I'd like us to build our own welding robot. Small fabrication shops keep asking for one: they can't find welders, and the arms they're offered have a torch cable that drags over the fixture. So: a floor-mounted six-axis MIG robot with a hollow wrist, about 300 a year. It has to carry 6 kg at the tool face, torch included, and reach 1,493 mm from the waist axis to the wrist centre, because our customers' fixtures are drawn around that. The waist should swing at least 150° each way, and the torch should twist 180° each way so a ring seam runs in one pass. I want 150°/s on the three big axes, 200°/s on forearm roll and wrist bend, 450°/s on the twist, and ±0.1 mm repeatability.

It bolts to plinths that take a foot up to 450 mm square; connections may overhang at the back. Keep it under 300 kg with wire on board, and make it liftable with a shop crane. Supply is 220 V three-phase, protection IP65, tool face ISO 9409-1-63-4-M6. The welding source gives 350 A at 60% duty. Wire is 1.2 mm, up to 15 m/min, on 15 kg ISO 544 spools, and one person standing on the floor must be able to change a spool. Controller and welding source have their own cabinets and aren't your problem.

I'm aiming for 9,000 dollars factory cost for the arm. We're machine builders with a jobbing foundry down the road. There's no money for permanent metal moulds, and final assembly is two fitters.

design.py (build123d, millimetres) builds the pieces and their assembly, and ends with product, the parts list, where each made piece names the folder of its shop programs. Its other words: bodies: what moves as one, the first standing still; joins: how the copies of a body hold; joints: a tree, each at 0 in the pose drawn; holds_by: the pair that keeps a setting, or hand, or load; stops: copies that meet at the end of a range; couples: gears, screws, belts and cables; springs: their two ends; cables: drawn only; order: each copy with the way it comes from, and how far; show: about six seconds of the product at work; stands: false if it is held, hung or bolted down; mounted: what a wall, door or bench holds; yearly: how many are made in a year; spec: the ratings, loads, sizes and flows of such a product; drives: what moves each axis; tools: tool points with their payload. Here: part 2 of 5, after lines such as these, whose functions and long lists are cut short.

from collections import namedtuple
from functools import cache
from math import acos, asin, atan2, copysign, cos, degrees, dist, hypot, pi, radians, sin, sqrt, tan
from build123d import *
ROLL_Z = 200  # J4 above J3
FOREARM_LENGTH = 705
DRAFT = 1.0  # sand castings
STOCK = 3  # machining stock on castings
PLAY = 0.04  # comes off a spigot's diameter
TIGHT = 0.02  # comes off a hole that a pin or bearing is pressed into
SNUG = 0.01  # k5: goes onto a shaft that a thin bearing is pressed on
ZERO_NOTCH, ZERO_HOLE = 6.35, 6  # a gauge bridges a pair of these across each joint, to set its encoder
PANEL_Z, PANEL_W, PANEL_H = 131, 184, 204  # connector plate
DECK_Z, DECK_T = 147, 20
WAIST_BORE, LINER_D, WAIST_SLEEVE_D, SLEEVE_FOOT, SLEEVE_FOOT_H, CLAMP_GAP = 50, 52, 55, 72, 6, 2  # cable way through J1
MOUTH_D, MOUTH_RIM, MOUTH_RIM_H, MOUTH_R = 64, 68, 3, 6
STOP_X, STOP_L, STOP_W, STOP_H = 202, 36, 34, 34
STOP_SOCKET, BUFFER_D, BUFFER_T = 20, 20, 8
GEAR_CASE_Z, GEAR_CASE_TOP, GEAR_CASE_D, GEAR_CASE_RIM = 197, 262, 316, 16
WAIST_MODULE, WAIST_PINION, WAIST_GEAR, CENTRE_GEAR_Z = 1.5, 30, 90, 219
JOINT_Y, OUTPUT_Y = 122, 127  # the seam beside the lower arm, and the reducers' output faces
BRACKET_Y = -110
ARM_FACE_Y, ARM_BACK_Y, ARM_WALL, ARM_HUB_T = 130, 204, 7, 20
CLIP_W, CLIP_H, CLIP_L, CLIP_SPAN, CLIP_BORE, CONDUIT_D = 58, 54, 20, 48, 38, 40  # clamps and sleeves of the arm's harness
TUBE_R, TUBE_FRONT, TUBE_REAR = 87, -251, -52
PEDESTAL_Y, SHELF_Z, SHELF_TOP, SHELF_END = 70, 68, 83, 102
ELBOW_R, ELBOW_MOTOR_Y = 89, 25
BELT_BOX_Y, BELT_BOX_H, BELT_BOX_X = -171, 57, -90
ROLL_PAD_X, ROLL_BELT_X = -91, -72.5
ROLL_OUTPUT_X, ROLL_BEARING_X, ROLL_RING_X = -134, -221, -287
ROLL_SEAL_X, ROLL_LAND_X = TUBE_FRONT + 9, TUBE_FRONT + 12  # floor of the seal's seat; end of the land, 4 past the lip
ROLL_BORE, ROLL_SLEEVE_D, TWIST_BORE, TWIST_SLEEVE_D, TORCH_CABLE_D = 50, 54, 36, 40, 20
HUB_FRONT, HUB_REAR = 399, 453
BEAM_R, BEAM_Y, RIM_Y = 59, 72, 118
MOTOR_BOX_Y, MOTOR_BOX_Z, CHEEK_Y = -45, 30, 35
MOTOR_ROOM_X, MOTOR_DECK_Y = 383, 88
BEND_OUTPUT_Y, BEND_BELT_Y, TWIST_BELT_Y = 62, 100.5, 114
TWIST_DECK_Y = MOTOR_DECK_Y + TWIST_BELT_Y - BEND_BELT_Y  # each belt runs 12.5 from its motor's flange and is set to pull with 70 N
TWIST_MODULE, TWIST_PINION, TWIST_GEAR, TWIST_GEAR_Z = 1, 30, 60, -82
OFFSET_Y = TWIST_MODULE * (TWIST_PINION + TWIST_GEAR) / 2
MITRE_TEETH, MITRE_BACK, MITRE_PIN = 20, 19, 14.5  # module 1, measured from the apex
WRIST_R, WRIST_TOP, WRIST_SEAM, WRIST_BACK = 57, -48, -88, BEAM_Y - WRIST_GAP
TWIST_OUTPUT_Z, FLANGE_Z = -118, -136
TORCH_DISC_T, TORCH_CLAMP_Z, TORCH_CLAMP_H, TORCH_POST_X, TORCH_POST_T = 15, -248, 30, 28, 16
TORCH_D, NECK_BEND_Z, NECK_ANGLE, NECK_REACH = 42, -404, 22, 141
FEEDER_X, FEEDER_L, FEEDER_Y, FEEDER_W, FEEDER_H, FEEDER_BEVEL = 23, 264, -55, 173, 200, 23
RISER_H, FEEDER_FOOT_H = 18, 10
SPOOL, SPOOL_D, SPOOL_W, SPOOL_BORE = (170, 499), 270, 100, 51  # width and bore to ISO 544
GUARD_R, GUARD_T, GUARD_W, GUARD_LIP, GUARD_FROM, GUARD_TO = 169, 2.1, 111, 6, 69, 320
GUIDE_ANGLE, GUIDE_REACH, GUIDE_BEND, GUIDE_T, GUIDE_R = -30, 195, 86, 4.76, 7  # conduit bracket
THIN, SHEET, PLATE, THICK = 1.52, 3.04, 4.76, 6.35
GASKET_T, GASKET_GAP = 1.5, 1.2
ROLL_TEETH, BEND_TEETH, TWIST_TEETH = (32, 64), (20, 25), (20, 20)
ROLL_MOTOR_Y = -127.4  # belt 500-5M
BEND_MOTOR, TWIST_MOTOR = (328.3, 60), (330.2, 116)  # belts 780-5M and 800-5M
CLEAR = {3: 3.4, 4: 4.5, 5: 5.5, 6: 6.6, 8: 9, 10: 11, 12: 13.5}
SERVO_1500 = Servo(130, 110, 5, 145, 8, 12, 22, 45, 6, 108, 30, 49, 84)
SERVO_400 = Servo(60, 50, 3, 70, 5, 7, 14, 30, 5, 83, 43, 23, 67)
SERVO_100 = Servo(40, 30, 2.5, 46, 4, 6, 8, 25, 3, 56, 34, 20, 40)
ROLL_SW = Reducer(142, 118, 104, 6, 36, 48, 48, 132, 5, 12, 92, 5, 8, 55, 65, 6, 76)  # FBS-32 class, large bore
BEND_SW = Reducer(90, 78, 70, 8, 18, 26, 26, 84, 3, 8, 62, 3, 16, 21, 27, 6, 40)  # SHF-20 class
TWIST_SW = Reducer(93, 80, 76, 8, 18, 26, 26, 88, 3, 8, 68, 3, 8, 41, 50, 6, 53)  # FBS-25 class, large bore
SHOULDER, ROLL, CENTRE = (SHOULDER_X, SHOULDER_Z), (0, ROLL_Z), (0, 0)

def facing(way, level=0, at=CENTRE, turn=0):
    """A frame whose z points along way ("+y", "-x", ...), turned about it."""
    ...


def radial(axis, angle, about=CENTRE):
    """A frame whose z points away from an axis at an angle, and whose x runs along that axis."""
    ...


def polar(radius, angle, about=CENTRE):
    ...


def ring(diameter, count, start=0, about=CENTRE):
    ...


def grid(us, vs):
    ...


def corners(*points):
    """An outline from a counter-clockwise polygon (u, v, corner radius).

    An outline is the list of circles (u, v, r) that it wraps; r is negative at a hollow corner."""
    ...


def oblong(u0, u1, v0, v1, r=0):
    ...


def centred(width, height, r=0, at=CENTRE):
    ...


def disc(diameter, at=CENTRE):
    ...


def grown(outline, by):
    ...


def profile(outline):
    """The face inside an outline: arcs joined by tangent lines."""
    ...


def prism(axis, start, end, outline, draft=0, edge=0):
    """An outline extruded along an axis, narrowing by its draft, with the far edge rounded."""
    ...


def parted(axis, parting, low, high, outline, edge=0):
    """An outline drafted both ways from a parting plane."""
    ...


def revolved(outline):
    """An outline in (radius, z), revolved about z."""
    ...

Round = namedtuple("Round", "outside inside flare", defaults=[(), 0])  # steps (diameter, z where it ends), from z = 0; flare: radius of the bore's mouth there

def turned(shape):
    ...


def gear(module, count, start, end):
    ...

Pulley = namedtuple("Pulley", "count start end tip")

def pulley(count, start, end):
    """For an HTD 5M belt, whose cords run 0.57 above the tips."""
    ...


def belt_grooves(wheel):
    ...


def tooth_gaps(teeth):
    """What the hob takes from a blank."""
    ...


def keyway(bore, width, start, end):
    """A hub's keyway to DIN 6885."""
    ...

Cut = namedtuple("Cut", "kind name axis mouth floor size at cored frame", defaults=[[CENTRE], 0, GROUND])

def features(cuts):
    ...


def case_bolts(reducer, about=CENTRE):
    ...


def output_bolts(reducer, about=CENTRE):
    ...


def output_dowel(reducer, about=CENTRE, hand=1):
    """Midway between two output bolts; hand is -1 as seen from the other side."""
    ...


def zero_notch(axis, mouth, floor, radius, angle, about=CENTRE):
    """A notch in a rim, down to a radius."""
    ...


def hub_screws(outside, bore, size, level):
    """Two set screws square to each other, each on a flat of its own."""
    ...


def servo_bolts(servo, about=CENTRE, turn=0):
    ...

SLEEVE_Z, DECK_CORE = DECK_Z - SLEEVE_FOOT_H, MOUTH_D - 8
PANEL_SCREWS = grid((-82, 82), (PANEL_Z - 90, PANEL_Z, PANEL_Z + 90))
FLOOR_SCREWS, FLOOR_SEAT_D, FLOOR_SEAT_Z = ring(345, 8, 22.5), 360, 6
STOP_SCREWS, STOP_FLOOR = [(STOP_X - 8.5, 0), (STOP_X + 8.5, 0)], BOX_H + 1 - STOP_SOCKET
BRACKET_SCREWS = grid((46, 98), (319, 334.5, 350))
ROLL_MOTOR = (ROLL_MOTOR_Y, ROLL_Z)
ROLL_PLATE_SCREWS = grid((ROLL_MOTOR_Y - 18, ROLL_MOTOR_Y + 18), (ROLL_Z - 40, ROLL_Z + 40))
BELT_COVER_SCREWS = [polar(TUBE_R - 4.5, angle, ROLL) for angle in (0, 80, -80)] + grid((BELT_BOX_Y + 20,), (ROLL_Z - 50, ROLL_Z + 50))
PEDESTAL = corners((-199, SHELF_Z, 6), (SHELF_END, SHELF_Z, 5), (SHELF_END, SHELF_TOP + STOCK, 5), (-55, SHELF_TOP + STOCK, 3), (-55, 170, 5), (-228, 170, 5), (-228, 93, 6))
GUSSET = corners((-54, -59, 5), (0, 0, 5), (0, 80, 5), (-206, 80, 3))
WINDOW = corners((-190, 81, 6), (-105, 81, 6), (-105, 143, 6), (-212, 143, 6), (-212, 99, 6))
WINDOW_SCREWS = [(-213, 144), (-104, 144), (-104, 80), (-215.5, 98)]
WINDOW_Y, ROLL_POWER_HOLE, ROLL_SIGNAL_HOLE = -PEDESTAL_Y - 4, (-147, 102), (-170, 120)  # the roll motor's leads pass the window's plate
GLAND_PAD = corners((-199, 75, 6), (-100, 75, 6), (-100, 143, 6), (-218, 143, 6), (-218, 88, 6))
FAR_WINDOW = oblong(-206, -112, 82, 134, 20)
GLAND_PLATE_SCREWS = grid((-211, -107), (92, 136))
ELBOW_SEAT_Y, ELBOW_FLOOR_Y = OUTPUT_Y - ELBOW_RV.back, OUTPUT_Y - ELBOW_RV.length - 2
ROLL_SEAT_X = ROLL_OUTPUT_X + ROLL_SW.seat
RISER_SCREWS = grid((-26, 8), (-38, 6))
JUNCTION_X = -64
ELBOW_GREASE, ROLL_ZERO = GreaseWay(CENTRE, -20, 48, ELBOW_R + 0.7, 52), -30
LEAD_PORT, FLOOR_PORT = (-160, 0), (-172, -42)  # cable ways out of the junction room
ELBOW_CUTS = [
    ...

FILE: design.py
    Cut("face", "tube end", "x", TUBE_FRONT - STOCK, TUBE_FRONT, 184, [ROLL], 132),
    Cut("fit", "roll seal seat", "x", TUBE_FRONT, ROLL_SEAL_X, 160, [ROLL], 132),
    Cut("bore", "room for the seal's land", "x", ROLL_SEAL_X, ROLL_LAND_X + 1.5, 149, [ROLL], 132),
    Cut("fit", "seat of bearing 6822", "x", ROLL_LAND_X + 1.5, ROLL_BEARING_X + 1, 140, [ROLL], 128),  # it floats; the reducer alone locates the forearm
    zero_notch("x", TUBE_FRONT, TUBE_FRONT + 8, TUBE_R - 3, ROLL_ZERO, ROLL),
    Cut("face", "roll motor pad", "x", ROLL_PAD_X - STOCK, ROLL_PAD_X, oblong(BELT_BOX_Y - 4, ROLL_MOTOR_Y + 32, ROLL_Z - 56, ROLL_Z + 56, 6.5)),
    Cut("thread", "roll plate screws", "x", ROLL_PAD_X, BELT_BOX_X + 9, 5, ROLL_PLATE_SCREWS),
    Cut("face", "shelf", "z", SHELF_TOP + 7, SHELF_TOP, oblong(-42, SHELF_END + 12, -PEDESTAL_Y - 12, 58, 6.5)),
    Cut("thread", "riser screws", "z", SHELF_TOP, SHELF_Z, 8, RISER_SCREWS + [(86, -52)]),
]


@cache
def elbow_body():
    with BuildPart() as part:
        add(prism("x", TUBE_FRONT - STOCK, TUBE_REAR + STOCK, disc(2 * TUBE_R, ROLL)))
        add(Part() + parted("y", 0, -PEDESTAL_Y, PEDESTAL_Y, PEDESTAL, 3))
        fillet(part.edges(Select.NEW), 5)
        low, high = ROLL_Z - BELT_BOX_H, ROLL_Z + BELT_BOX_H
        with BuildPart():
            add(prism("x", BELT_BOX_X - 20, TUBE_REAR + STOCK, disc(2 * TUBE_R - 0.4, ROLL)))
            add(prism("x", TUBE_REAR + STOCK, BELT_BOX_X, corners((BELT_BOX_Y, low + 2, 10), (0, low - 1, 10), (0, high + 1, 10), (BELT_BOX_Y, high - 2, 10)), edge=5))
            fillet(edges(Select.NEW), 8)
        add(prism("x", BELT_BOX_X + 1, ROLL_PAD_X - STOCK, centred(62, 96, 8, ROLL_MOTOR)))
        add(prism("y", 4 - PEDESTAL_Y, WINDOW_Y - STOCK, grown(WINDOW, 9), 5))
        add(prism("y", PEDESTAL_Y - 4, PEDESTAL_Y + 2 + STOCK, GLAND_PAD, 5))
        for x in (-146, -76):  # equipment lugs
            with BuildPart(mode=Mode.PRIVATE) as lug:
                add(prism("z", ROLL_Z + 50, ROLL_Z + 95, [(x, -49, 7), (x + 1.5, 0, 7), (x, 49, 7), (x - 1.5, 0, 7)]))
                add(Part() + parted("y", 0, -60, 60, oblong(x - 20, x + 20, ROLL_Z, ROLL_Z + 91, 3)), mode=Mode.INTERSECT)
            add(lug.part)
            fillet(part.edges(Select.NEW), 3)
        near = ELBOW_MOTOR_Y - STOCK
        add(prism("y", near, JOINT_Y + STOCK, disc(2 * ELBOW_R + 2), DRAFT))
        add(prism("y", near, PEDESTAL_Y - 4, corners((0, 0, 5), (ELBOW_R - 1, 0, 5), (ELBOW_R + 7, SHELF_Z + 10, 5), (0, SHELF_Z + 10, 5)), DRAFT))
        add([prism("y", y, y + 8, GUSSET) for y in (near, PEDESTAL_Y - 9)])
    return part.part


@cache
def elbow_room():
    """Roll tube, belt box, junction room and reducer room."""
    seat, rear, front = ROLL_SEAT_X + STOCK, TUBE_REAR + STOCK, TUBE_FRONT - STOCK
    with BuildPart() as junction:
        add(prism("y", 8 - PEDESTAL_Y, PEDESTAL_Y - 12, corners((-195, 77, 6), (JUNCTION_X, 77, 6), (JUNCTION_X, 160, 0), (-219, 160, 0), (-219, 97, 6))))
        add(prism("y", 0, WINDOW_Y - STOCK, WINDOW))
        add(prism("y", 0, PEDESTAL_Y + 2 + STOCK, FAR_WINDOW))
        add(prism("x", front, rear, disc(2 * TUBE_R - 1, ROLL)), mode=Mode.SUBTRACT)
        add(prism("z", 100, 135, disc(26, LEAD_PORT)))
        add(prism("z", SHELF_Z, 85, disc(26, FLOOR_PORT)))
    with BuildPart() as part:
        add(revolved(corners((0, front, 0), (66, front, 0), (66, ROLL_BEARING_X + 9, 0), (79, ROLL_BEARING_X + 9, 5), (79, seat - 27, 5), (56, seat - 27, 0),
                             (56, seat, 0), (75, seat, 3), (75, rear, 0), (0, rear, 0))).moved(facing("+x", 0, ROLL)))
        add(prism("x", rear, BELT_BOX_X + 8, oblong(BELT_BOX_Y + 8, 0, ROLL_Z - 45, ROLL_Z + 45, 8), edge=2))
        add(junction.part)
        seat, floor = ELBOW_SEAT_Y + STOCK, ELBOW_FLOOR_Y + STOCK
        add(revolved(corners((0, floor, 0), (62, floor, 3), (62, seat, 0), (78, seat, 3), (78, JOINT_Y + STOCK, 0), (0, JOINT_Y + STOCK, 0))).moved(facing("+y")))
    return part.part


def make_elbow_housing():
    with BuildPart() as part:
        add(elbow_body())
        add(elbow_room(), mode=Mode.SUBTRACT)
        add(features(ELBOW_CUTS), mode=Mode.SUBTRACT)
    return part.part


# ================================================================ forearm
BEAM_SLOPE = 17
FOREARM_OUTLINE = [(0, 0, BEAM_R)] + corners((*polar(BEAM_R, BEAM_SLOPE - 90), 0), (310, 31, 12), (310, -49, 24), (395, -49, 14), (395, 152, 22), (274, 152, 90), (*polar(BEAM_R, BEAM_SLOPE + 90), 0))[1:-1]
HUB_SEAT = ROLL_RING_X + FOREARM_LENGTH
HUB_CIRCLE = 132
HUB_SCREWS, HUB_DOWEL = [polar(HUB_CIRCLE / 2, 153 + 36 * k) for k in range(5)], polar(HUB_CIRCLE / 2, -27)  # on the open face
RIM_SCREW_X, RIM_SCREW_R, RIM_ANGLES = 437, TUBE_R - 6.5, (10, 40, 70)  # behind the motor box the screws go in through the rim
RIM_FRAMES = [radial("x", angle) for angle in RIM_ANGLES]
LEAD_HOLE, LEAD_SLOT = (0, 46), (28, 13, 5)  # passes a motor plug beside three leads
FOREARM_COVER_SCREWS = [(-52.5, 0), (55, 73), (155, 105), (245, 134), (384, 141), (388.5, 22), (345, -42), (255, 22), (155, -7), (55, -38)]
MOTOR_PLATE_SLOTS = grid((-60, 44), (-13, 13))
MOTOR_DECKS, DECK_STEP_Z = ((MOTOR_DECK_Y, BEND_MOTOR), (TWIST_DECK_Y, TWIST_MOTOR)), 94
BEND_SEAT_Y = BEND_OUTPUT_Y + BEND_SW.seat
FOREARM_CUTS = [
    Cut("face", "cover face", "y", RIM_Y + STOCK, RIM_Y, oblong(-68, 400, -68, 160, 10)),
    Cut("face", "twist motor ledges", "y", TWIST_DECK_Y + STOCK, TWIST_DECK_Y, oblong(256, MOTOR_ROOM_X - 0.5, DECK_STEP_Z - 6, 138, 5)),
    Cut("face", "bend motor ledges", "y", MOTOR_DECK_Y + STOCK, MOTOR_DECK_Y, oblong(256, MOTOR_ROOM_X - 0.5, 38, DECK_STEP_Z - 3, 5)),
    *(Cut("tap", "motor plate screws", "y", deck, deck - 9, 4, [(x + u, z + v) for u, v in MOTOR_PLATE_SLOTS]) for deck, (x, z) in MOTOR_DECKS),
    Cut("face", "reducer seat", "y", BEND_SEAT_Y + STOCK, BEND_SEAT_Y, BEND_SW.flange + 2),
    Cut("fit", "reducer pilot", "y", BEND_SEAT_Y, BEAM_Y - 1, BEND_SW.pilot),
    Cut("thread", "reducer screws", "y", BEND_SEAT_Y, BEAM_Y, 3, case_bolts(BEND_SW)),
    Cut("tap", "cover screws", "y", RIM_Y, RIM_Y - 10, 4, FOREARM_COVER_SCREWS),
    Cut("face", "hub end", "x", HUB_REAR + STOCK, HUB_REAR, 184, cored=138),
    Cut("face", "ring seat", "x", HUB_SEAT + 2 * STOCK, HUB_SEAT, 137, cored=48),
    Cut("fit", "ring pilot", "x", HUB_REAR, HUB_SEAT, 145, cored=133),
    Cut("bore", "torch cable way", "x", HUB_SEAT, HUB_FRONT - 1, ROLL_SLEEVE_D, cored=48),
    Cut("drill", "hub screws", "x", HUB_SEAT, HUB_FRONT, CLEAR[5], HUB_SCREWS),
    Cut("pin", "hub dowel", "x", HUB_SEAT, HUB_SEAT - 6, 4, [HUB_DOWEL]),
    Cut("face", "lead way", "x", HUB_SEAT, MOTOR_ROOM_X - 4, centred(*LEAD_SLOT, LEAD_HOLE)),
    zero_notch("x", HUB_REAR, HUB_REAR - 8, TUBE_R - 3, ROLL_ZERO),
    *(Cut("sink", "rim screw seat", "z", TUBE_R, RIM_SCREW_R, 11, [(RIM_SCREW_X, 0)], frame=frame) for frame in RIM_FRAMES),
    *(Cut("drill", "rim screw", "z", RIM_SCREW_R, 72, CLEAR[6], [(RIM_SCREW_X, 0)], frame=frame) for frame in RIM_FRAMES),
    Cut("gauge", "zero hole", "y", BEAM_Y, BEAM_Y + 5, ZERO_HOLE, [(52, 0)]),
]


@cache
def forearm_body():
    plan = corners((-80, BEAM_Y, 0), (270, BEAM_Y, 32), (273, MOTOR_BOX_Y, 14), (420, MOTOR_BOX_Y, 0), (420, 140, 0), (-80, 140, 0))
    near, low = MOTOR_BOX_Y - 0.2, FOREARM_OUTLINE[3][1] - FOREARM_OUTLINE[3][2]
    channel = corners((-80, -80, 0), (CHEEK_Y + 50, -80, 0), (CHEEK_Y + 50, low - 6, 0), (CHEEK_Y, low + 2, 12), (CHEEK_Y, MOTOR_BOX_Z - 1.5, 18),
                      (near + 1, MOTOR_BOX_Z, 9), (near - 5, MOTOR_BOX_Z + 60, 0), (-80, MOTOR_BOX_Z + 60, 0))  # the torch cable's way
    with BuildPart() as part:
        add(prism("y", RIM_Y + STOCK, MOTOR_BOX_Y - 5, FOREARM_OUTLINE, DRAFT))
        add(prism("z", -80, 170, plan), mode=Mode.INTERSECT)
        skin = [face for face in part.faces() if abs(face.normal_at().Y + sin(radians(DRAFT))) < 1e-3]
        rim = [edge for face in skin for edge in face.edges()]
        fillet([edge for edge in rim if rim.count(edge) == 1 and edge.center().Y < RIM_Y], 9)
        add(prism("x", 200, 420, channel), mode=Mode.SUBTRACT)
        add(prism("z", -60, 12, corners((300, 20, 0), (365, 20, 0), (300, 66, 0))), mode=Mode.SUBTRACT)
        add(prism("x", HUB_REAR + STOCK, HUB_FRONT, disc(2 * TUBE_R), edge=6))
        with BuildPart(mode=Mode.PRIVATE) as blend:
            add(revolved(corners((0, 386, 0), (104, 386, 0), (104, 392, 0), (TUBE_R + 1, 394, 12), (TUBE_R - 1, 415, 0), (0, 415, 0))).moved(facing("+x")))
            add(prism("x", 380, 420, corners((CHEEK_Y + 1, -44, 12), (110, -44, 5), (110, 120, 0), (MOTOR_BOX_Y + 4, 120, 0), (MOTOR_BOX_Y + 4, MOTOR_BOX_Z + 1, 8), (CHEEK_Y + 1, MOTOR_BOX_Z, 18))), mode=Mode.INTERSECT)
        add(blend.part)
    return part.part


@cache
def forearm_room():
    """Belt room in the beam and motor room in the box"""
    top = RIM_Y + STOCK
    with BuildPart() as part:
        add(prism("y", top, BEAM_Y + 6, grown(FOREARM_OUTLINE, -6), edge=3))
        add(prism("y", BEAM_Y + 12, MOTOR_BOX_Y + 6, corners((280, MOTOR_BOX_Z + 6, 10), (MOTOR_ROOM_X, MOTOR_BOX_Z + 6, 5), (MOTOR_ROOM_X, 142, 10), (280, 142, 10)), edge=3))
        add(prism("z", -38, 60, corners((323, 58, 5), (347, CHEEK_Y + 6, 5), (MOTOR_ROOM_X, CHEEK_Y + 6, 4), (MOTOR_ROOM_X, BEAM_Y + 12, 0), (323, BEAM_Y + 12, 0))))
        add(prism("y", BEAM_Y, BEND_SEAT_Y + STOCK, disc(2 * BEAM_R - 4)), mode=Mode.SUBTRACT)
        for deck, low in ((MOTOR_DECK_Y, 39), (TWIST_DECK_Y, DECK_STEP_Z)):
            add([prism("y", BEAM_Y + 4, deck + STOCK, oblong(x0, x1, low, 137, 5)) for x0, x1 in ((260, 279), (366, 395))], mode=Mode.SUBTRACT)
        add([prism("y", top, top - 20, disc(11, at), edge=3) for at in FOREARM_COVER_SCREWS], mode=Mode.SUBTRACT)
        add(revolved(corners((0, HUB_FRONT - 1, 0), (24, HUB_FRONT - 1, 0), (24, HUB_SEAT + STOCK, 0), (69.5, HUB_SEAT + STOCK, 3), (69.5, HUB_REAR + STOCK, 0), (0, HUB_REAR + STOCK, 0))).moved(facing("+x")))
        add([prism("x", HUB_FRONT, HUB_FRONT + 5, disc(10, at)) for at in HUB_SCREWS])
    return part.part


def make_forearm():
    with BuildPart() as part:
        add(forearm_body())
        add(forearm_room(), mode=Mode.SUBTRACT)
        add(features(FOREARM_CUTS), mode=Mode.SUBTRACT)
    return part.part


FOREARM_COVER_T, FOREARM_COVER_SEAT, FOREARM_COVER_DRAFT = 9, RIM_Y + 4.5, 2
BLISTER_D, BLISTER_H = 48, 8  # over the hub of the twist motor's pulley
FOREARM_COVER_CUTS = [
    Cut("face", "joint face", "y", RIM_Y - STOCK, RIM_Y, oblong(-68, 400, -68, 160, 10)),
    Cut("drill", "screw holes", "y", RIM_Y, RIM_Y + FOREARM_COVER_T, CLEAR[4], FOREARM_COVER_SCREWS),
    Cut("sink", "screw seats", "y", RIM_Y + FOREARM_COVER_T, FOREARM_COVER_SEAT, 8, FOREARM_COVER_SCREWS),
]


def forearm_cover_body():
    top = RIM_Y + FOREARM_COVER_T
    with BuildPart() as part:
        add(prism("y", RIM_Y - STOCK, top, FOREARM_OUTLINE, FOREARM_COVER_DRAFT, 4))
        add(prism("y", top - 1, top + BLISTER_H, disc(BLISTER_D, TWIST_MOTOR), 10, 4))
        fillet(part.edges(Select.NEW), 3)
    return part.part


def forearm_cover_room():
    with BuildPart() as part:
        add(prism("y", RIM_Y - STOCK, FOREARM_COVER_SEAT, grown(FOREARM_OUTLINE, -6), 3, 2))
        add(prism("y", FOREARM_COVER_SEAT, FOREARM_COVER_SEAT + BLISTER_H, disc(BLISTER_D - 8, TWIST_MOTOR), 10, 2))
        add([prism("y", RIM_Y + 5, RIM_Y - STOCK, disc(11, at), 3) for at in FOREARM_COVER_SCREWS], mode=Mode.SUBTRACT)
    return part.part


def make_forearm_cover():
    with BuildPart() as part:
        add(forearm_cover_body())
        add(forearm_cover_room(), mode=Mode.SUBTRACT)
        add(features(FOREARM_COVER_CUTS), mode=Mode.SUBTRACT)
    return part.part


# ================================================================ wrist
OFFSET = (0, OFFSET_Y)
WRIST_PLAN = [(0, 0, WRIST_R), (*OFFSET, 23)]
WRIST_SCREWS = [polar(BEND_SW.out_circle / 2, side + 22.5 * k) for side in (0, 180) for k in range(-2, 3)]
WRIST_SCREW_Y = BEND_OUTPUT_Y - 13
CAP_SCREWS, CAP_SPIGOT, TWIST_ZERO = ring(106, 6), 98, -50
TWIST_ROOM_Z, DRUM_SEAM_Z, SEAM_SAW = TWIST_GEAR_Z + 11, -78, 40
SPACER_D, SPACER_FLANGE, SHIM_T, SPACER_LOCK = 23, 1.5, 0.5, (0, -44)
SPACER_Z = TWIST_ROOM_Z - SHIM_T - SPACER_FLANGE
SPACER_L = -MITRE_BACK - SPACER_Z
OFFSET_TOP, WRIST_OUTLET = 47, (14, -76)
WRIST_CUTS = [
    Cut("face", "back", "y", WRIST_BACK + STOCK + 1, WRIST_BACK, oblong(-60, 60, -94, 60, 10)),
    Cut("fit", "output pilot", "y", WRIST_BACK, BEND_OUTPUT_Y, BEND_SW.output),
    Cut("bore", "mitre room", "y", BEND_OUTPUT_Y, OFFSET_Y + 1, 24),
    Cut("drill", "output screws", "y", BEND_OUTPUT_Y, OFFSET_Y - 2, CLEAR[3], WRIST_SCREWS),
    Cut("pin", "output dowel", "y", BEND_OUTPUT_Y, BEND_OUTPUT_Y - 5, 3, [output_dowel(BEND_SW, hand=-1)]),
    zero_notch("y", WRIST_BACK, WRIST_BACK - 6, 45, 0),
    Cut("thread", "spacer lock", "y", WRIST_BACK, OFFSET_Y + 9, 5, [SPACER_LOCK]),
    Cut("tap", "grease outlet", "y", WRIST_BACK, WRIST_BACK - 8, 6, [WRIST_OUTLET]),  # beside the spur pair
    Cut("drill", "grease way", "y", WRIST_BACK, OFFSET_Y + 5, 4, [WRIST_OUTLET]),
    Cut("sink", "screw seats", "y", OFFSET_Y - 2, WRIST_SCREW_Y, 6, WRIST_SCREWS),
    Cut("face", "cap face", "z", WRIST_SEAM - STOCK, WRIST_SEAM, oblong(-64, 64, -64, 76, 10)),
    Cut("fit", "cap pilot", "z", WRIST_SEAM, WRIST_SEAM + 4, CAP_SPIGOT),
    Cut("bore", "gear room", "z", WRIST_SEAM + 4, TWIST_ROOM_Z, 72),
    Cut("bore", "pinion room", "z", WRIST_SEAM, TWIST_ROOM_Z, 35, [OFFSET]),
    Cut("fit", "seat of bearing 6710", "z", TWIST_ROOM_Z, TWIST_ROOM_Z + 6, 62 - TIGHT),
    Cut("bore", "relief", "z", TWIST_ROOM_Z + 6, TWIST_ROOM_Z + 7, 57),
    Cut("fit", "seal seat", "z", TWIST_ROOM_Z + 7, TWIST_ROOM_Z + 14, 52),
    Cut("bore", "sleeve way", "z", TWIST_ROOM_Z + 14, WRIST_TOP + 9, TWIST_SLEEVE_D + 2),
    Cut("fit", "spacer seat", "z", TWIST_ROOM_Z, 13, SPACER_D, [OFFSET]),
    Cut("tap", "cap screws", "z", WRIST_SEAM, WRIST_SEAM + 10, 4, CAP_SCREWS),
    Cut("seam", "upper seam", "z", DRUM_SEAM_Z, DRUM_SEAM_Z + 1, SEAM_SAW, [polar(WRIST_R - 0.8 + SEAM_SAW / 2, angle) for angle in (155, 270, 25)]),
    Cut("tap", "grease inlet", "z", OFFSET_TOP, OFFSET_TOP - 8, 6, [OFFSET]),  # over the mitre gears, through the open bearings to the spur pair
    Cut("drill", "grease way", "z", OFFSET_TOP, 13, 4, [OFFSET]),
]


@cache
def wrist_casting():
    with BuildPart() as cheek:
        add(prism("y", WRIST_BACK + 10, OFFSET_Y + 2, [(0, 0, 48), (-41, -74, 7), (0, -76, 7), (41, -74, 7)], edge=6))
        add(Part() + parted("x", 0, -60, 60, oblong(OFFSET_Y + 2.5, WRIST_BACK + STOCK, -100, 60, 3)), mode=Mode.INTERSECT)
    with BuildPart() as part:
        add(revolved(corners((0, WRIST_SEAM - STOCK, 0), (WRIST_R, WRIST_SEAM - STOCK, 0), (WRIST_R, WRIST_TOP, 3), (48, WRIST_TOP + 1, 1), (46, WRIST_TOP + 4, 2), (0, WRIST_TOP + 8, 0))))
        add(cheek.part)
        add(prism("z", WRIST_SEAM - STOCK, WRIST_TOP - 6, grown(WRIST_PLAN, -0.2)))
        add(revolved(corners((0, OFFSET_Y - 2.5, 0), (40, OFFSET_Y, 3), (42, OFFSET_Y + 6, 0), (0, OFFSET_Y + 6, 0))).moved(facing("+y")))
        add(revolved(corners((0, WRIST_TOP - 5, 0), (18.5, WRIST_TOP - 5, 0), (18.5, OFFSET_TOP - 1, 2), (0, OFFSET_TOP, 0))).moved(Pos(OFFSET)))
    return part.part

def make_wrist_body():
    with BuildPart() as part:
        add(wrist_casting())
        add(features(WRIST_CUTS), mode=Mode.SUBTRACT)
    return part.part


# ================================================================ turned pieces
def turned_piece(shape, cuts=(), teeth=None, key=None):
    with BuildPart() as part:
        add(turned(shape))
        if teeth:
            add(belt_grooves(teeth) if isinstance(teeth, Pulley) else tooth_gaps(teeth), mode=Mode.SUBTRACT)
        if key:
            add(keyway(shape.inside[0][0], key, 0, length(shape)), mode=Mode.SUBTRACT)
        if cuts:
            add(features(cuts), mode=Mode.SUBTRACT)
    return part.part


def length(shape):
    return shape.outside[-1][1]


def tube(outside, inside, height):
    return turned(Round([(outside, height)], [(inside, height)]))


CENTRE_TEETH = gear(WAIST_MODULE, WAIST_GEAR, 0, 15)
CENTRE_GEAR = Round([(CENTRE_TEETH.tip, 15), (75, 17)], [(70 - SNUG, 17)])
CENTRE_KEY = 10


def make_centre_gear():
    return turned_piece(CENTRE_GEAR, teeth=CENTRE_TEETH, key=CENTRE_KEY)


PINION_TEETH = gear(WAIST_MODULE, WAIST_PINION, 0, 17)
PINION = Round([(PINION_TEETH.tip, 17), (40, 30)], [(SERVO_1500.shaft, 30)])
PINION_CUTS = [Cut("thread", "set screw over the key", "x", 20, 10, 5, [(0, 24)])]


def make_waist_pinion():
    return turned_piece(PINION, PINION_CUTS, PINION_TEETH, SERVO_1500.key)


# The sleeve keeps the grease in. Its foot is pressed into the deck, and it ends 3 under the turning clamp
LINER_L = GEAR_CASE_TOP - CLAMP_GAP - SLEEVE_Z
WAIST_SLEEVE = Round([(SLEEVE_FOOT + 0.08, SLEEVE_FOOT_H), (WAIST_SLEEVE_D, LINER_L - 1)], [(LINER_D - 0.15, LINER_L - 1)])


def make_waist_sleeve():
    return turned_piece(WAIST_SLEEVE)


def make_waist_liner():
    """Chilled and pushed into the sleeve, where it grips. The greased harness fills 41% of it and lies 4 clear of its wall"""
    return revolved(oblong(WAIST_BORE / 2, LINER_D / 2, 0, LINER_L))


MOUTH_L = DECK_T - SLEEVE_FOOT_H + 4
CABLE_MOUTH = Round([(MOUTH_D - 0.2, MOUTH_L - MOUTH_RIM_H), (MOUTH_RIM - 0.4, MOUTH_L)], [(WAIST_BORE, MOUTH_L)], MOUTH_R)


def make_cable_mouth():
    """Carries the liner and leads the harness round the deck's edge; the sleeve's foot holds it down"""
    return turned_piece(CABLE_MOUTH)


ROLL_SHAFT = Round([(70 - PLAY, 3), (ROLL_SW.output, 11), (76 - PLAY, 94)], [(ROLL_SLEEVE_D, 18), (ROLL_BORE, 94)])
RING_SCREWS, RING_DOWEL = ring(65, 8, 22.5), (32.5, 0)
ROLL_SHAFT_CUTS = [
    Cut("drill", "reducer screws", "z", 3, 11, CLEAR[5], output_bolts(ROLL_SW)),
    Cut("ream", "reducer dowel", "z", 3, 11, 4, [output_dowel(ROLL_SW, hand=-1)]),
    Cut("tap", "ring screws", "z", 94, 80, 5, RING_SCREWS),
    Cut("pin", "ring dowel", "z", 94, 89, 4 - TIGHT, [RING_DOWEL]),
]


def make_roll_shaft():
    return turned_piece(ROLL_SHAFT, ROLL_SHAFT_CUTS)


ROLL_SLEEVE = Round([(ROLL_SLEEVE_D + 0.09, 103)], [(ROLL_BORE, 103)])  # pressed in; keeps the torch cable off the wave generator


def make_roll_sleeve():
    return turned_piece(ROLL_SLEEVE)


RING_L = ROLL_BEARING_X - ROLL_RING_X
RING_D = 144.9
ROLL_RING = Round([(110.03, 16), (120, ROLL_BEARING_X - ROLL_LAND_X), (RING_D, RING_L)], [(76, 4), (ROLL_BORE, 22), (76, RING_L)])  # 110 m6 for bearing 6822
ROLL_RING_CUTS = [
    Cut("drill", "shaft screws", "z", 4, 22, CLEAR[5], RING_SCREWS),
    Cut("ream", "shaft dowel", "z", 4, 22, 4, [RING_DOWEL]),
    *(Cut("face", "lead way", "z", mouth, floor, centred(*LEAD_SLOT, (0, -LEAD_HOLE[1]))) for mouth, floor in ((0, RING_L / 2 + 0.5), (RING_L, RING_L / 2))),
    Cut("pin", "forearm dowel", "z", RING_L, RING_L - 5, 4 - TIGHT, [(HUB_DOWEL[0], -HUB_DOWEL[1])]),
    *(Cut("tap", "rim screw", "z", RING_D / 2, RING_D / 2 - 14, 6, [(RING_L + HUB_SEAT - RIM_SCREW_X, 0)], frame=radial("z", -angle)) for angle in RIM_ANGLES),
    Cut("tap", "forearm screws", "z", RING_L, RING_L - 13, 5, [(u, -v) for u, v in HUB_SCREWS]),
]


def make_roll_ring():
    return turned_piece(ROLL_RING, ROLL_RING_CUTS)


ROLL_PULLEY_TEETH = pulley(ROLL_TEETH[1], 0, 12)
ROLL_PULLEY = Round([(ROLL_PULLEY_TEETH.tip, 12), (86, 21)], [(ROLL_SW.shaft - 0.06, 21)])  # shrunk on, and still tight when 40 K warmer
ROLL_PULLEY_CUTS = hub_screws(86, ROLL_SW.shaft, 5, 16.5)


def make_roll_pulley():
    return turned_piece(ROLL_PULLEY, ROLL_PULLEY_CUTS, ROLL_PULLEY_TEETH)


BEND_PULLEY_TEETH = pulley(BEND_TEETH[1], 6, 17)
BEND_PULLEY = Round([(34, 6), (BEND_PULLEY_TEETH.tip, 17)], [(BEND_SW.shaft - TIGHT, 17)])  # shrunk on; a bearing 6704 in its outer end takes the belt's pull
BEND_PULLEY_CUTS = hub_screws(34, BEND_SW.shaft, 3, 3)


def make_bend_pulley():
    return turned_piece(BEND_PULLEY, BEND_PULLEY_CUTS, BEND_PULLEY_TEETH)


MITRE_NOSE, PIN_D = 8, 3  # both shafts end this far from the apex
CROSS_TEETH = pulley(TWIST_TEETH[1], 55, 67)
CROSS_SHAFT = Round([(8, 53), (10.4, 55), (CROSS_TEETH.tip, 67)])  # hardened and ground under the seal's lip
CROSS_SHAFT_CUTS = [Cut("ream", "cross pin", "x", 4.1, -4.1, PIN_D - TIGHT, [(0, MITRE_PIN - MITRE_NOSE)])]


def make_cross_shaft():
    return turned_piece(CROSS_SHAFT, CROSS_SHAFT_CUTS, CROSS_TEETH)


# Seats two bearings 688 and, behind the first, the lip seal that keeps the gears' grease from the belts.
# Its flange stands proud, and the wrist clamps it on liquid gasket
CROSS_SEAL, CROSS_SEAL_Z = (8, 14, 4), 12
CROSS_SLEEVE = Round([(30 - PLAY, 3.03), (20 - SNUG, 44)], [(16, 7), (CROSS_SEAL[1], CROSS_SEAL_Z), (12, 37), (14, 39), (16, 44)])


def make_cross_sleeve():
    return turned_piece(CROSS_SLEEVE)


OFFSET_TEETH = gear(TWIST_MODULE, TWIST_PINION, 65.5, 75)
OFFSET_SHAFT = Round([(8.008, 62), (11, OFFSET_TEETH.start), (OFFSET_TEETH.tip, 75)])  # 8 m5 for two bearings 698
OFFSET_SHAFT_CUTS = CROSS_SHAFT_CUTS


def make_offset_shaft():
    return turned_piece(OFFSET_SHAFT, OFFSET_SHAFT_CUTS, OFFSET_TEETH)


# Seats both bearings on shoulders. The shim under its flange is peeled until the mitre gear's back lies MITRE_BACK from J5,
# gauged from the output pilot while the wrist is on the bench
BEARING_SPACER = Round([(SPACER_D + 4, SPACER_FLANGE), (SPACER_D - PLAY, SPACER_L)], [(19, 9), (16.6, SPACER_L - 6), (19, SPACER_L)])


def make_bearing_spacer():
    return turned_piece(BEARING_SPACER)


TWIST_GEAR_TEETH = gear(TWIST_MODULE, TWIST_GEAR, 9, 17)
TWIST_WHEEL = Round([(57, 9), (TWIST_GEAR_TEETH.tip, 17)], [(TWIST_SW.shaft - SNUG, 17)])  # shrunk on
TWIST_WHEEL_CUTS = hub_screws(57, TWIST_SW.shaft, 4, 4)


def make_twist_gear():
    return turned_piece(TWIST_WHEEL, TWIST_WHEEL_CUTS, TWIST_GEAR_TEETH)


TWIST_SLEEVE = Round([(TWIST_SLEEVE_D + 0.08, 86)], [(TWIST_BORE, 86)], 1.2)  # pressed into the tool flange; its mouth is rounded for the torch cable


def make_twist_sleeve():
    return turned_piece(TWIST_SLEEVE)


# Tool face to ISO 9409-1-63-4-M6: spigot 80 h8, pilot 40 H7, four M6 and a 6 mm pin on a 63 circle.
TOOL_FLANGE = Round([(80 - TIGHT, 6), (96, 20)], [(40, 6), (TWIST_BORE, 8), (TWIST_SLEEVE_D, 18), (TWIST_SW.output, 20)])
TOOL_SCREWS, TOOL_DOWEL, FLANGE_TURN = ring(63, 4, 45), polar(63 / 2, 180), -22.5
FLANGE_SCREWS = ring(TWIST_SW.out_circle, TWIST_SW.out_count, FLANGE_TURN)
TOOL_FLANGE_CUTS = [
    Cut("drill", "output screws", "z", 0, 18, CLEAR[3], FLANGE_SCREWS),
    Cut("sink", "screw seats", "z", 0, 9, 6.2, FLANGE_SCREWS),
    Cut("ream", "output dowel", "z", 0, 18, 3, [(TWIST_SW.out_circle / 2, 0)]),
    Cut("tap", "tool screws", "z", 0, 11, 6, TOOL_SCREWS),
    Cut("pin", "dowel", "z", 0, 6, 6 - TIGHT, [TOOL_DOWEL]),
    zero_notch("z", 20, 5.5, 44, TWIST_ZERO),
]


def make_tool_flange():
    return turned_piece(TOOL_FLANGE, TOOL_FLANGE_CUTS)


POST_SCREWS = [(TORCH_POST_X + 6.5, y) for y in (-6, 6)]
TORCH_DISC = Round([(82, TORCH_DISC_T), (40 - PLAY, TORCH_DISC_T + 3)], [(TWIST_BORE - 1, TORCH_DISC_T + 3)])
TORCH_DISC_CUTS = [
    Cut("drill", "flange screws", "z", 0, TORCH_DISC_T, CLEAR[6], TOOL_SCREWS),
    Cut("sink", "flange screw seats", "z", 0, 7, 11, TOOL_SCREWS),
    Cut("ream", "dowel", "z", 0, TORCH_DISC_T, 6, [TOOL_DOWEL]),
    Cut("drill", "post screws", "z", TORCH_DISC_T, 0, CLEAR[5], POST_SCREWS),
    Cut("sink", "post screw seats", "z", TORCH_DISC_T, 9.5, 9, POST_SCREWS),
]


def make_torch_disc():
    return turned_piece(TORCH_DISC, TORCH_DISC_CUTS)


# The spindle's flange is screwed to the bare steel of the brackets, and its pilot reaches into both; the guard has screws of its own
GUARD_Y = BRACKET_Y - THICK - GUIDE_T
SPINDLE_PILOT, SPINDLE_PILOT_L, SPINDLE_FLANGE_D, SPINDLE_FLANGE, HOLDER_CIRCLE = 42, 9, 70, 10, 60
GUARD_CIRCLE, GUARD_HOLE, BUSH_T = 96, 8, 1.5
SPINDLE_Y, SPOOL_Y = GUARD_Y + SPINDLE_PILOT_L, GUARD_Y - SPINDLE_FLANGE - THIN
NUT_SEAT = SPINDLE_PILOT_L + SPINDLE_FLANGE + 109.5  # the nut is tightened against this shoulder, so the spool can't undo it
SPINDLE = Round([(SPINDLE_PILOT - 0.3, SPINDLE_PILOT_L), (SPINDLE_FLANGE_D, SPINDLE_PILOT_L + SPINDLE_FLANGE), (SPOOL_BORE - 0.6, NUT_SEAT), (45, NUT_SEAT + 4), (48, NUT_SEAT + 12)],
                [(34, NUT_SEAT + 12)])  # for ISO 544 spools: bore from 50.5, 100 to 103 wide
SPINDLE_THREAD = {"male": True, "d": 48, "pitch": 2, "from": [0, 0, NUT_SEAT + 12], "to": [0, 0, NUT_SEAT + 4]}
SPINDLE_CUTS = [Cut("thread", "bracket screws", "z", SPINDLE_PILOT_L, SPINDLE_PILOT_L + SPINDLE_FLANGE, 5, ring(HOLDER_CIRCLE, 4, 45))]


def make_spool_spindle():
    return turned_piece(SPINDLE, SPINDLE_CUTS)


# ================================================================ milled pieces: layers (outline, from, to) along an axis
Milled = namedtuple("Milled", "axis layers cuts")


def milled_piece(piece):
    with BuildPart() as part:
        for outline, start, end in piece.layers:
            add(prism(piece.axis, start, end, outline))
        add(features(piece.cuts), mode=Mode.SUBTRACT)
    return part.part


CAP_Z, TWIST_SEAT_Z = WRIST_SEAM - 17, TWIST_OUTPUT_Z + TWIST_SW.seat
WRIST_CAP = Milled("z", [(disc(90), CAP_Z - 5, CAP_Z), (WRIST_PLAN, CAP_Z, WRIST_SEAM), (disc(CAP_SPIGOT - PLAY), WRIST_SEAM, WRIST_SEAM + 3)], [
    Cut("bore", "flange room", "z", WRIST_SEAM + 3, TWIST_SEAT_Z, TWIST_SW.flange + 1),
    Cut("fit", "reducer pilot", "z", TWIST_SEAT_Z, CAP_Z - 5.5, TWIST_SW.pilot),
    Cut("drill", "reducer screws", "z", CAP_Z, TWIST_SEAT_Z, CLEAR[3], case_bolts(TWIST_SW)),
    Cut("sink", "reducer screw seats", "z", CAP_Z - 5, CAP_Z, 6, case_bolts(TWIST_SW)),
    zero_notch("z", CAP_Z - 5, CAP_Z, 42, TWIST_ZERO),
    Cut("drill", "cap screws", "z", WRIST_SEAM, CAP_Z, CLEAR[4], CAP_SCREWS),
])


def make_wrist_cap():
    return milled_piece(WRIST_CAP)


CLAMP_SCREWS = [(0, TORCH_CLAMP_Z + z) for z in (13, 24)]
POST_TOP_Z, POST_BACK_X, CLAMP_BACK_X = FLANGE_Z - TORCH_DISC_T, TORCH_POST_X + TORCH_POST_T, TORCH_POST_X + 4
POST_OUTLINE = corners((TORCH_POST_X, TORCH_CLAMP_Z, 0), (CLAMP_BACK_X, TORCH_CLAMP_Z, 0), (POST_BACK_X, TORCH_CLAMP_Z + 7, 0), (POST_BACK_X, POST_TOP_Z, 0), (TORCH_POST_X, POST_TOP_Z, 0))
TORCH_POST = Milled("y", [(POST_OUTLINE, -12, 12)], [
    Cut("face", "clamp seat", "x", TORCH_POST_X, CLAMP_BACK_X, oblong(-22, 22, TORCH_CLAMP_Z - 10, TORCH_CLAMP_Z + TORCH_CLAMP_H, 7)),
    Cut("tap", "disc screws", "z", POST_TOP_Z, POST_TOP_Z - 13, 5, POST_SCREWS),
    Cut("drill", "clamp screws", "x", POST_BACK_X, CLAMP_BACK_X, CLEAR[5], CLAMP_SCREWS),
    Cut("sink", "clamp screw seats", "x", POST_BACK_X, POST_BACK_X - 5, 9, CLAMP_SCREWS),
])


def make_torch_post():
    return milled_piece(TORCH_POST)


PINCH = (-28, TORCH_CLAMP_Z + TORCH_CLAMP_H / 2)
TORCH_CLAMP = Milled("z", [([(0, 0, 27), (-10, -33, 2), (8, -33, 2), (CLAMP_BACK_X - 2, -10, 2), (CLAMP_BACK_X - 2, 10, 2)], TORCH_CLAMP_Z, TORCH_CLAMP_Z + TORCH_CLAMP_H)], [
    Cut("fit", "torch seat", "z", TORCH_CLAMP_Z + TORCH_CLAMP_H, TORCH_CLAMP_Z - 0.5, TORCH_D),
    Cut("thread", "post screws", "x", CLAMP_BACK_X, TORCH_D / 2 - 1, 5, CLAMP_SCREWS),
    Cut("sink", "pinch screw seat", "x", -24, -9, 9.5, [PINCH]),
    Cut("sink", "pinch screw", "x", -9, 0, CLEAR[5], [PINCH]),
    Cut("thread", "pinch thread", "x", 0, 18.5, 5, [PINCH]),
    Cut("slit", "slit", "y", -36, 1 - TORCH_D / 2, centred(1.6, TORCH_CLAMP_H + 2, at=(0, PINCH[1]))),
])


def make_torch_clamp():
    return milled_piece(TORCH_CLAMP)


BUFFER = (-8, 24)  # in the path of the turret's lug, which meets it at 168 degrees
# The block stands in a socket of the base, whose walls take a blow of 60 kN; the screws hold it down.
STOP_BLOCK = Milled("z", [(centred(STOP_L, STOP_W, 5.5), -STOP_SOCKET, STOP_H)], [
    Cut("drill", "screw holes", "z", STOP_H, -STOP_SOCKET, CLEAR[8], [(x - STOP_X, y) for x, y in STOP_SCREWS]),
    Cut("sink", "screw seats", "z", STOP_H, STOP_H - 10, 14, [(x - STOP_X, y) for x, y in STOP_SCREWS]),
    *(Cut("tap", "buffer stud", "y", side * STOP_W / 2, side * (STOP_W / 2 - 7.5), 4, [BUFFER]) for side in (1, -1)),
])


def make_stop_block():
    return milled_piece(STOP_BLOCK)


RAIL_Z = SHELF_TOP + RISER_H
FEEDER_Z = RAIL_Z + THICK + FEEDER_FOOT_H
FEEDER_RISER = Milled("z", [(oblong(-40, 61, FEEDER_Y, 52, 3), SHELF_TOP, RAIL_Z)], [Cut("drill", "screw holes", "z", RAIL_Z, SHELF_TOP, CLEAR[8], RISER_SCREWS)])


def make_feeder_riser():
    return milled_piece(FEEDER_RISER)


# ================================================================ sheet pieces: a chain of flat panels and bends
Panel = namedtuple("Panel", "outline holes bend", defaults=[(), None])  # holes are outlines; the next panel starts at v = 0
Bend = namedtuple("Bend", "v u0 u1 angle")  # where the panel ends; a positive angle folds up
Sheet = namedtuple("Sheet", "thickness panels radius", defaults=[0])


def holes(diameter, places):
    return [disc(diameter, at) for at in places]


def slots(width, travel, places):
    return [[(u - travel / 2, v, width / 2), (u + travel / 2, v, width / 2)] for u, v in places]


def sheet_piece(sheet):
    t, frame = sheet.thickness, Location()
    with BuildPart() as part:
        for panel in sheet.panels:
            with BuildSketch(Plane(frame)):
                add(profile(panel.outline))
                for hole in panel.holes:
                    add(profile(hole), mode=Mode.SUBTRACT)
            extrude(amount=t)
            if panel.bend:
                v, u0, u1, angle = panel.bend
                pivot = Pos(0, v, t + sheet.radius if angle > 0 else -sheet.radius)
                section = Face(Wire.make_polygon([(u0, v, 0), (u1, v, 0), (u1, v, t), (u0, v, t)]))
                revolve(section.moved(frame), Axis((0, 0, 0), (angle, 0, 0)).located(frame * pivot), abs(angle))
                frame = frame * pivot * Rot(angle, 0, 0) * pivot.inverse() * Pos(0, v, 0)
    return part.part


# Round connectors with square flanges: shell 40, and M23. The plug's length is measured from the panel, mated
Connector = namedtuple("Connector", "shell square pitch screw tail back nut grip length")
LARGE_ROUND, SMALL_ROUND = Connector(40, 52, 42, 4, 40, 20, 48, 36, 78), Connector(23, 28, 22, 3, 20, 10, 27, 22, 66)
SOCKET_FLANGE, SOCKET_H = 3.5, 22


def socket_screws(connector, at=CENTRE):
    return [corner[:2] for corner in centred(connector.pitch, connector.pitch, at=at)]


# Sockets on the connector plate, (y, z from its middle)
POWER_SOCKET, SIGNAL_SOCKET = (-36, 50), (36, 50)
WELD_SOCKET, GAS_SOCKET, FEED_SOCKET, CELL_SOCKET = (-54, -6), (-18, -6), (17, -6), (54, -6)
SOCKET_SCREWS = socket_screws(LARGE_ROUND, POWER_SOCKET) + socket_screws(LARGE_ROUND, SIGNAL_SOCKET)
BOARD_W, BOARD_H, BOARD_T, BOARD_V, BOARD_GAP = 100, 50, 1.6, -56, 10
BOARD_HOLES = grid((-45, 45), (-20, 20))
BOARD_POSTS = [(u, v + BOARD_V) for u, v in BOARD_HOLES]
EARTH_STUD = (0, 78)
CONNECTOR_PLATE = Sheet(PLATE, [Panel(centred(PANEL_W, PANEL_H, 8), [
    *holes(CLEAR[5], [(y, z - PANEL_Z) for y, z in PANEL_SCREWS]), *holes(LARGE_ROUND.tail + 0.5, (POWER_SOCKET, SIGNAL_SOCKET)),
    disc(24.4, WELD_SOCKET), disc(14.4, GAS_SOCKET), *holes(20.4, (FEED_SOCKET, CELL_SOCKET))])])
CONNECTOR_PLATE_CUTS = [Cut("thread", "sockets and earth", "z", PLATE, 0, 4, SOCKET_SCREWS + [EARTH_STUD]), Cut("thread", "board posts", "z", PLATE, 0, 3, BOARD_POSTS)]


def tapped_sheet(sheet, cuts):
    with BuildPart() as part:
        add(sheet_piece(sheet))
        add(features(cuts), mode=Mode.SUBTRACT)
    return part.part


def make_connector_plate():
    return tapped_sheet(CONNECTOR_PLATE, CONNECTOR_PLATE_CUTS)


FLOOR_PLATE = Sheet(THIN, [Panel(disc(359), holes(CLEAR[5], FLOOR_SCREWS))])


def make_floor_plate():
    return sheet_piece(FLOOR_PLATE)


PANEL_GASKET = Sheet(GASKET_T, [Panel(centred(PANEL_W, PANEL_H, 8), [centred(148, 178, 12), *holes(CLEAR[5], [(y, z - PANEL_Z) for y, z in PANEL_SCREWS])])])


def make_panel_gasket():
    return sheet_piece(PANEL_GASKET)


def make_battery_board():
    """Keeps the six absolute encoders alive and hands their lines on"""
    with BuildPart() as part:
        with BuildSketch():
            Rectangle(BOARD_W, BOARD_H)
            with Locations(BOARD_HOLES):
                Circle(1.6, mode=Mode.SUBTRACT)
        extrude(amount=BOARD_T)
    return part.part


# Both kinds of motor plate slide on slots to tension their belts.
ROLL_MOTOR_PLATE = Sheet(THICK, [Panel(centred(61, 96, 7), [disc(SERVO_400.spigot + 0.3), *slots(CLEAR[5], 3, [(y - ROLL_MOTOR_Y, z - ROLL_Z) for y, z in ROLL_PLATE_SCREWS])])])
ROLL_MOTOR_PLATE_CUTS = [Cut("thread", "motor screws", "z", THICK, 0, 5, servo_bolts(SERVO_400))]


def make_roll_motor_plate():
    return tapped_sheet(ROLL_MOTOR_PLATE, ROLL_MOTOR_PLATE_CUTS)


WRIST_MOTOR_PLATE = Sheet(PLATE, [Panel(oblong(-68, 51, -21, 21, 6), [disc(SERVO_100.spigot + 0.3), *slots(CLEAR[4], 3, MOTOR_PLATE_SLOTS)])])
WRIST_MOTOR_PLATE_CUTS = [Cut("thread", "motor screws", "z", PLATE, 0, 4, servo_bolts(SERVO_100)[::2])]


def make_wrist_motor_plate():
    return tapped_sheet(WRIST_MOTOR_PLATE, WRIST_MOTOR_PLATE_CUTS)


BELT_COVER = Sheet(SHEET, [Panel([(*ROLL, TUBE_R), (-76, ROLL_Z + 64.5, -8), (BELT_BOX_Y + 10, ROLL_Z + 45, 10), (BELT_BOX_Y + 10, ROLL_Z - 45, 10), (-76, ROLL_Z - 64.5, -8)],
                                 [disc(ROLL_SLEEVE_D + 6, ROLL), *holes(CLEAR[4], BELT_COVER_SCREWS)])])


def make_belt_cover():
    return sheet_piece(BELT_COVER)


# Closes the junction room. The roll motor's plugs are crimped on once its leads are through the grommets
LEAD_GROMMET = 20
WINDOW_PLATE = Sheet(SHEET, [Panel(grown(WINDOW, 8), [*holes(LEAD_GROMMET, (ROLL_POWER_HOLE, ROLL_SIGNAL_HOLE)), *holes(CLEAR[3], WINDOW_SCREWS)])])


def make_window_plate():
    return sheet_piece(WINDOW_PLATE)


# The plate carries the elbow's two sockets. Its tongue reaches over the lower arm and holds the end of the J3 loop. Places are (z, x)
ELBOW_SOCKETS = {"power": (LARGE_ROUND, (108, -177)), "signal": (SMALL_ROUND, (120, -129))}
VENT = (93, -131)
PLATE_Y, TONGUE_X, TONGUE_Z, TONGUE_Y, TONGUE_R = PEDESTAL_Y + 2, -94, (84, 132), ARM_BACK_Y + 76, 5
TONGUE_L = TONGUE_Y - PLATE_Y - PLATE - 2 * TONGUE_R
ELBOW_CLIP, ELBOW_CLIP_TURN = (75, -46), -45
ELBOW_CLIP_SCREWS = ring(CLIP_SPAN, 2, ELBOW_CLIP_TURN + 90, ELBOW_CLIP)
GLAND_PLATE = Sheet(PLATE, [
    Panel(corners((75, -100, 6), (75, -199, 6), (88, -218, 6), (143, -218, 6), (143, -100, 6), (TONGUE_Z[1], -100, 2), (TONGUE_Z[1], TONGUE_X, 0), (TONGUE_Z[0], TONGUE_X, 0), (TONGUE_Z[0], -100, 2)),
          [*(disc(connector.tail + 0.5, at) for connector, at in ELBOW_SOCKETS.values()), disc(12.4, VENT), *holes(CLEAR[4], [at[::-1] for at in GLAND_PLATE_SCREWS])], Bend(TONGUE_X, *TONGUE_Z, 90)),
    Panel(oblong(*TONGUE_Z, 0, TONGUE_L), (), Bend(TONGUE_L, *TONGUE_Z, -90)),
    Panel(corners((TONGUE_Z[0], 0, 0), (TONGUE_Z[1], 0, 0), (TONGUE_Z[1], 30, 8), (100, 62, 8), (84, 62, 8), (45, 23, 8), (45, 5, 6), (TONGUE_Z[0], 5, 2))),
], TONGUE_R)
GLAND_PLATE_CUTS = [*(Cut("thread", "socket screws", "z", 0, PLATE, connector.screw, socket_screws(connector, at)) for connector, at in ELBOW_SOCKETS.values()),
                    Cut("thread", "cable clip", "z", TONGUE_Y - PLATE_Y + PLATE, TONGUE_Y - PLATE_Y, 5, ELBOW_CLIP_SCREWS)]


def make_gland_plate():
    return tapped_sheet(GLAND_PLATE, GLAND_PLATE_CUTS)


FEET_X, FEET_Y = (72, 240), (-20, 40)
FEEDER_FOOT = Sheet(FEEDER_FOOT_H, [Panel(oblong(-13, 13, FEEDER_Y, 52, 2), holes(7.5, grid((0,), FEET_Y)))])


def make_feeder_foot():
    return sheet_piece(FEEDER_FOOT)


FEEDER_RAIL = Sheet(THICK, [Panel(oblong(-40, 260, FEEDER_Y, 52, 4), [*holes(CLEAR[8], RISER_SCREWS), *holes(CLEAR[6], grid(FEET_X, FEET_Y))])])


def make_feeder_rail():
    return sheet_piece(FEEDER_RAIL)


# The feeder box: a chassis of floor and both end walls, a fixed far side, and a lid that is the near side.
FEEDER_MID, FEEDER_TOP = FEEDER_Y + FEEDER_W / 2, FEEDER_Z + FEEDER_H
FOLD = 2 * THIN  # outside radius of a bend
INLET = (0, 169)  # (y, z) in the rear wall
SUPPLY_PORT, TORCH_PORT, SPARE_PORT = (78, 150), (0, ROLL_Z + 9), (-20, 138)  # in the front wall
HINGES_X, HINGE_L, HINGE_W, HINGE_T = (FEEDER_X + 57, FEEDER_X + FEEDER_L - 57), 50, 25, 6
LEAF_HOLES, CLINCH_HOLE = grid((-15, 15), (16,)), 5.4
LATCH, LATCH_W, LATCH_H = (FEEDER_X + FEEDER_L / 2, 150), 25, 40
BOLT_W, LATCH_TRAVEL = 14, 7
KEEPER = centred(8, BOLT_W + 4, 1, (FEEDER_W / 2 - 10.2, FEEDER_L / 2 - FOLD))


def end_wall(sign):
    """An end wall from its bend (v = 0) to the top of the box, toward sign * v; u is -y from the middle."""
    half, top, bevel = FEEDER_W / 2 - THIN, FEEDER_H - FOLD - THIN, FEEDER_BEVEL - 0.5
    points = [(-half, 0), (half, 0), (half, top - bevel), (half - bevel, top), (bevel - half, top), (-half, top - bevel)]
    return [(u, sign * v, 0) for u, v in points[::sign]]


def wall_holes(sign, *places):
    return [disc(d, (FEEDER_MID - y, sign * (z - FEEDER_Z - FOLD))) for d, (y, z) in places]


CHASSIS_HALF = FEEDER_W / 2 - THIN
FEEDER_CHASSIS = Sheet(THIN, [
    Panel(end_wall(-1), wall_holes(-1, (68, TORCH_PORT), (6, (-40, 156)), (20, SPARE_PORT), (40.4, SUPPLY_PORT)), Bend(0, -CHASSIS_HALF, CHASSIS_HALF, 90)),
    Panel(oblong(-CHASSIS_HALF, CHASSIS_HALF, 0, FEEDER_L - 2 * FOLD), [KEEPER, *holes(CLEAR[6], [(FEEDER_MID - y, x - FEEDER_X - FOLD) for x, y in grid(FEET_X, FEET_Y)])],
          Bend(FEEDER_L - 2 * FOLD, -CHASSIS_HALF, CHASSIS_HALF, 90)),
    Panel(end_wall(1), wall_holes(1, (14, INLET))),
], THIN)


def make_feeder_chassis():
    return sheet_piece(FEEDER_CHASSIS)


def feeder_half(gap, windows):
    """Half of the top, a bevel and a side; u runs along the box from its middle, v from the seam on top."""
    half, back = FEEDER_L / 2, FOLD * tan(pi / 8)
    top, slope, side = FEEDER_W / 2 - FEEDER_BEVEL - back, FEEDER_BEVEL * sqrt(2) - 2 * back, FEEDER_H - FEEDER_BEVEL - back
    return Sheet(THIN, [
        Panel(oblong(-half, half, gap, top), holes(CLINCH_HOLE, [(x - LATCH[0] + u, v) for x in HINGES_X for u, v in LEAF_HOLES]), Bend(top, -half, half, 45)),
        Panel(oblong(-half, half, 0, slope), (), Bend(slope, -half, half, 45)),
        Panel(oblong(-half, half, 0, side), [centred(w, h, 1, (0, side - (z - FEEDER_Z))) for w, h, z in windows]),
    ], THIN)


FEEDER_SIDE, FEEDER_LID = feeder_half(0.5, []), feeder_half(0.5, [(LATCH_W + 0.3, LATCH_H + 0.3, LATCH[1])])


def make_feeder_side():
    return sheet_piece(FEEDER_SIDE)


def make_feeder_lid():
    return sheet_piece(FEEDER_LID)


HOLDER_SCREWS = ring(HOLDER_CIRCLE, 4, 45, SPOOL)
SPOOL_BRACKET = Sheet(THICK, [Panel([(39, 315, 5), (114, 330, 20), (136, 352, 30), (*SPOOL, 45), (49, 358, 15)], [*holes(CLEAR[6], BRACKET_SCREWS), *holes(CLEAR[5], HOLDER_SCREWS), disc(SPINDLE_PILOT, SPOOL)])])


def make_spool_bracket():
    return sheet_piece(SPOOL_BRACKET)


GUIDE_EYE = (80, 62)  # where the conduit starts, on the bent end
CONDUIT_BRACKET = Sheet(GUIDE_T, [
    Panel([(0, 0, GUARD_CIRCLE / 2 + 9), (88, 75, -40), (48, GUIDE_REACH, 0), (-2, GUIDE_REACH, 0), (-42, 95, -40)],
          [disc(SPINDLE_PILOT), *holes(CLEAR[5], ring(HOLDER_CIRCLE, 4, 45 - GUIDE_ANGLE))], Bend(GUIDE_REACH, -2, 48, GUIDE_BEND)),
    Panel(corners((-2, 0, 0), (48, 0, 0), (48, 30, 8), (106, 42, 5), (106, 82, 5), (30, 82, 5), (-2, 40, 8)), [disc(10.4, GUIDE_EYE)]),
], GUIDE_R)
CONDUIT_BRACKET_CUTS = [Cut("thread", "guard screws", "z", 0, GUIDE_T, 4, ring(GUARD_CIRCLE, 4, -GUIDE_ANGLE))]


def make_conduit_bracket():
    return tapped_sheet(CONDUIT_BRACKET, CONDUIT_BRACKET_CUTS)


BRAKE_DISC = Sheet(THIN, [Panel(disc(286), [disc(SPOOL_BORE), *holes(30, ring(104, 6))])])


def make_brake_disc():
    return sheet_piece(BRAKE_DISC)


GUARD_DRAFT = 3
GUARD_MOUTH = corners((*polar(GUARD_R + 30, GUARD_TO), 0), (*polar(2 * GUARD_R + 30, (GUARD_FROM + GUARD_TO) / 2 - 180), 0), (*polar(GUARD_R + 30, GUARD_FROM), 0), (0, 0, 0))
GUARD_CUTS = [
    Cut("face", "wire outlet", "z", GUARD_W, GUARD_LIP, GUARD_MOUTH),
    Cut("bore", "centre hole", "z", GUARD_T + 0.5, -0.5, SPINDLE_FLANGE_D + 3),
    Cut("bore", "bush holes", "z", GUARD_T + 0.5, -0.5, GUARD_HOLE, ring(GUARD_CIRCLE, 4)),
]


def guard_cup(wall, height=GUARD_W):
    """The guard's outside, or what lies a wall inside it."""
    low, high = (GUARD_R - wall + (z - GUARD_W / 2) * tan(radians(GUARD_DRAFT)) for z in (wall, height))
    return revolved(corners((0, wall, 0), (low, wall, GUARD_LIP - wall), (high, height, 0), (0, height, 0)))


def make_spool_guard():
    with BuildPart() as part:
        add(guard_cup(0))
        add([guard_cup(GUARD_T), *features(GUARD_CUTS)], mode=Mode.SUBTRACT)
    return part.part
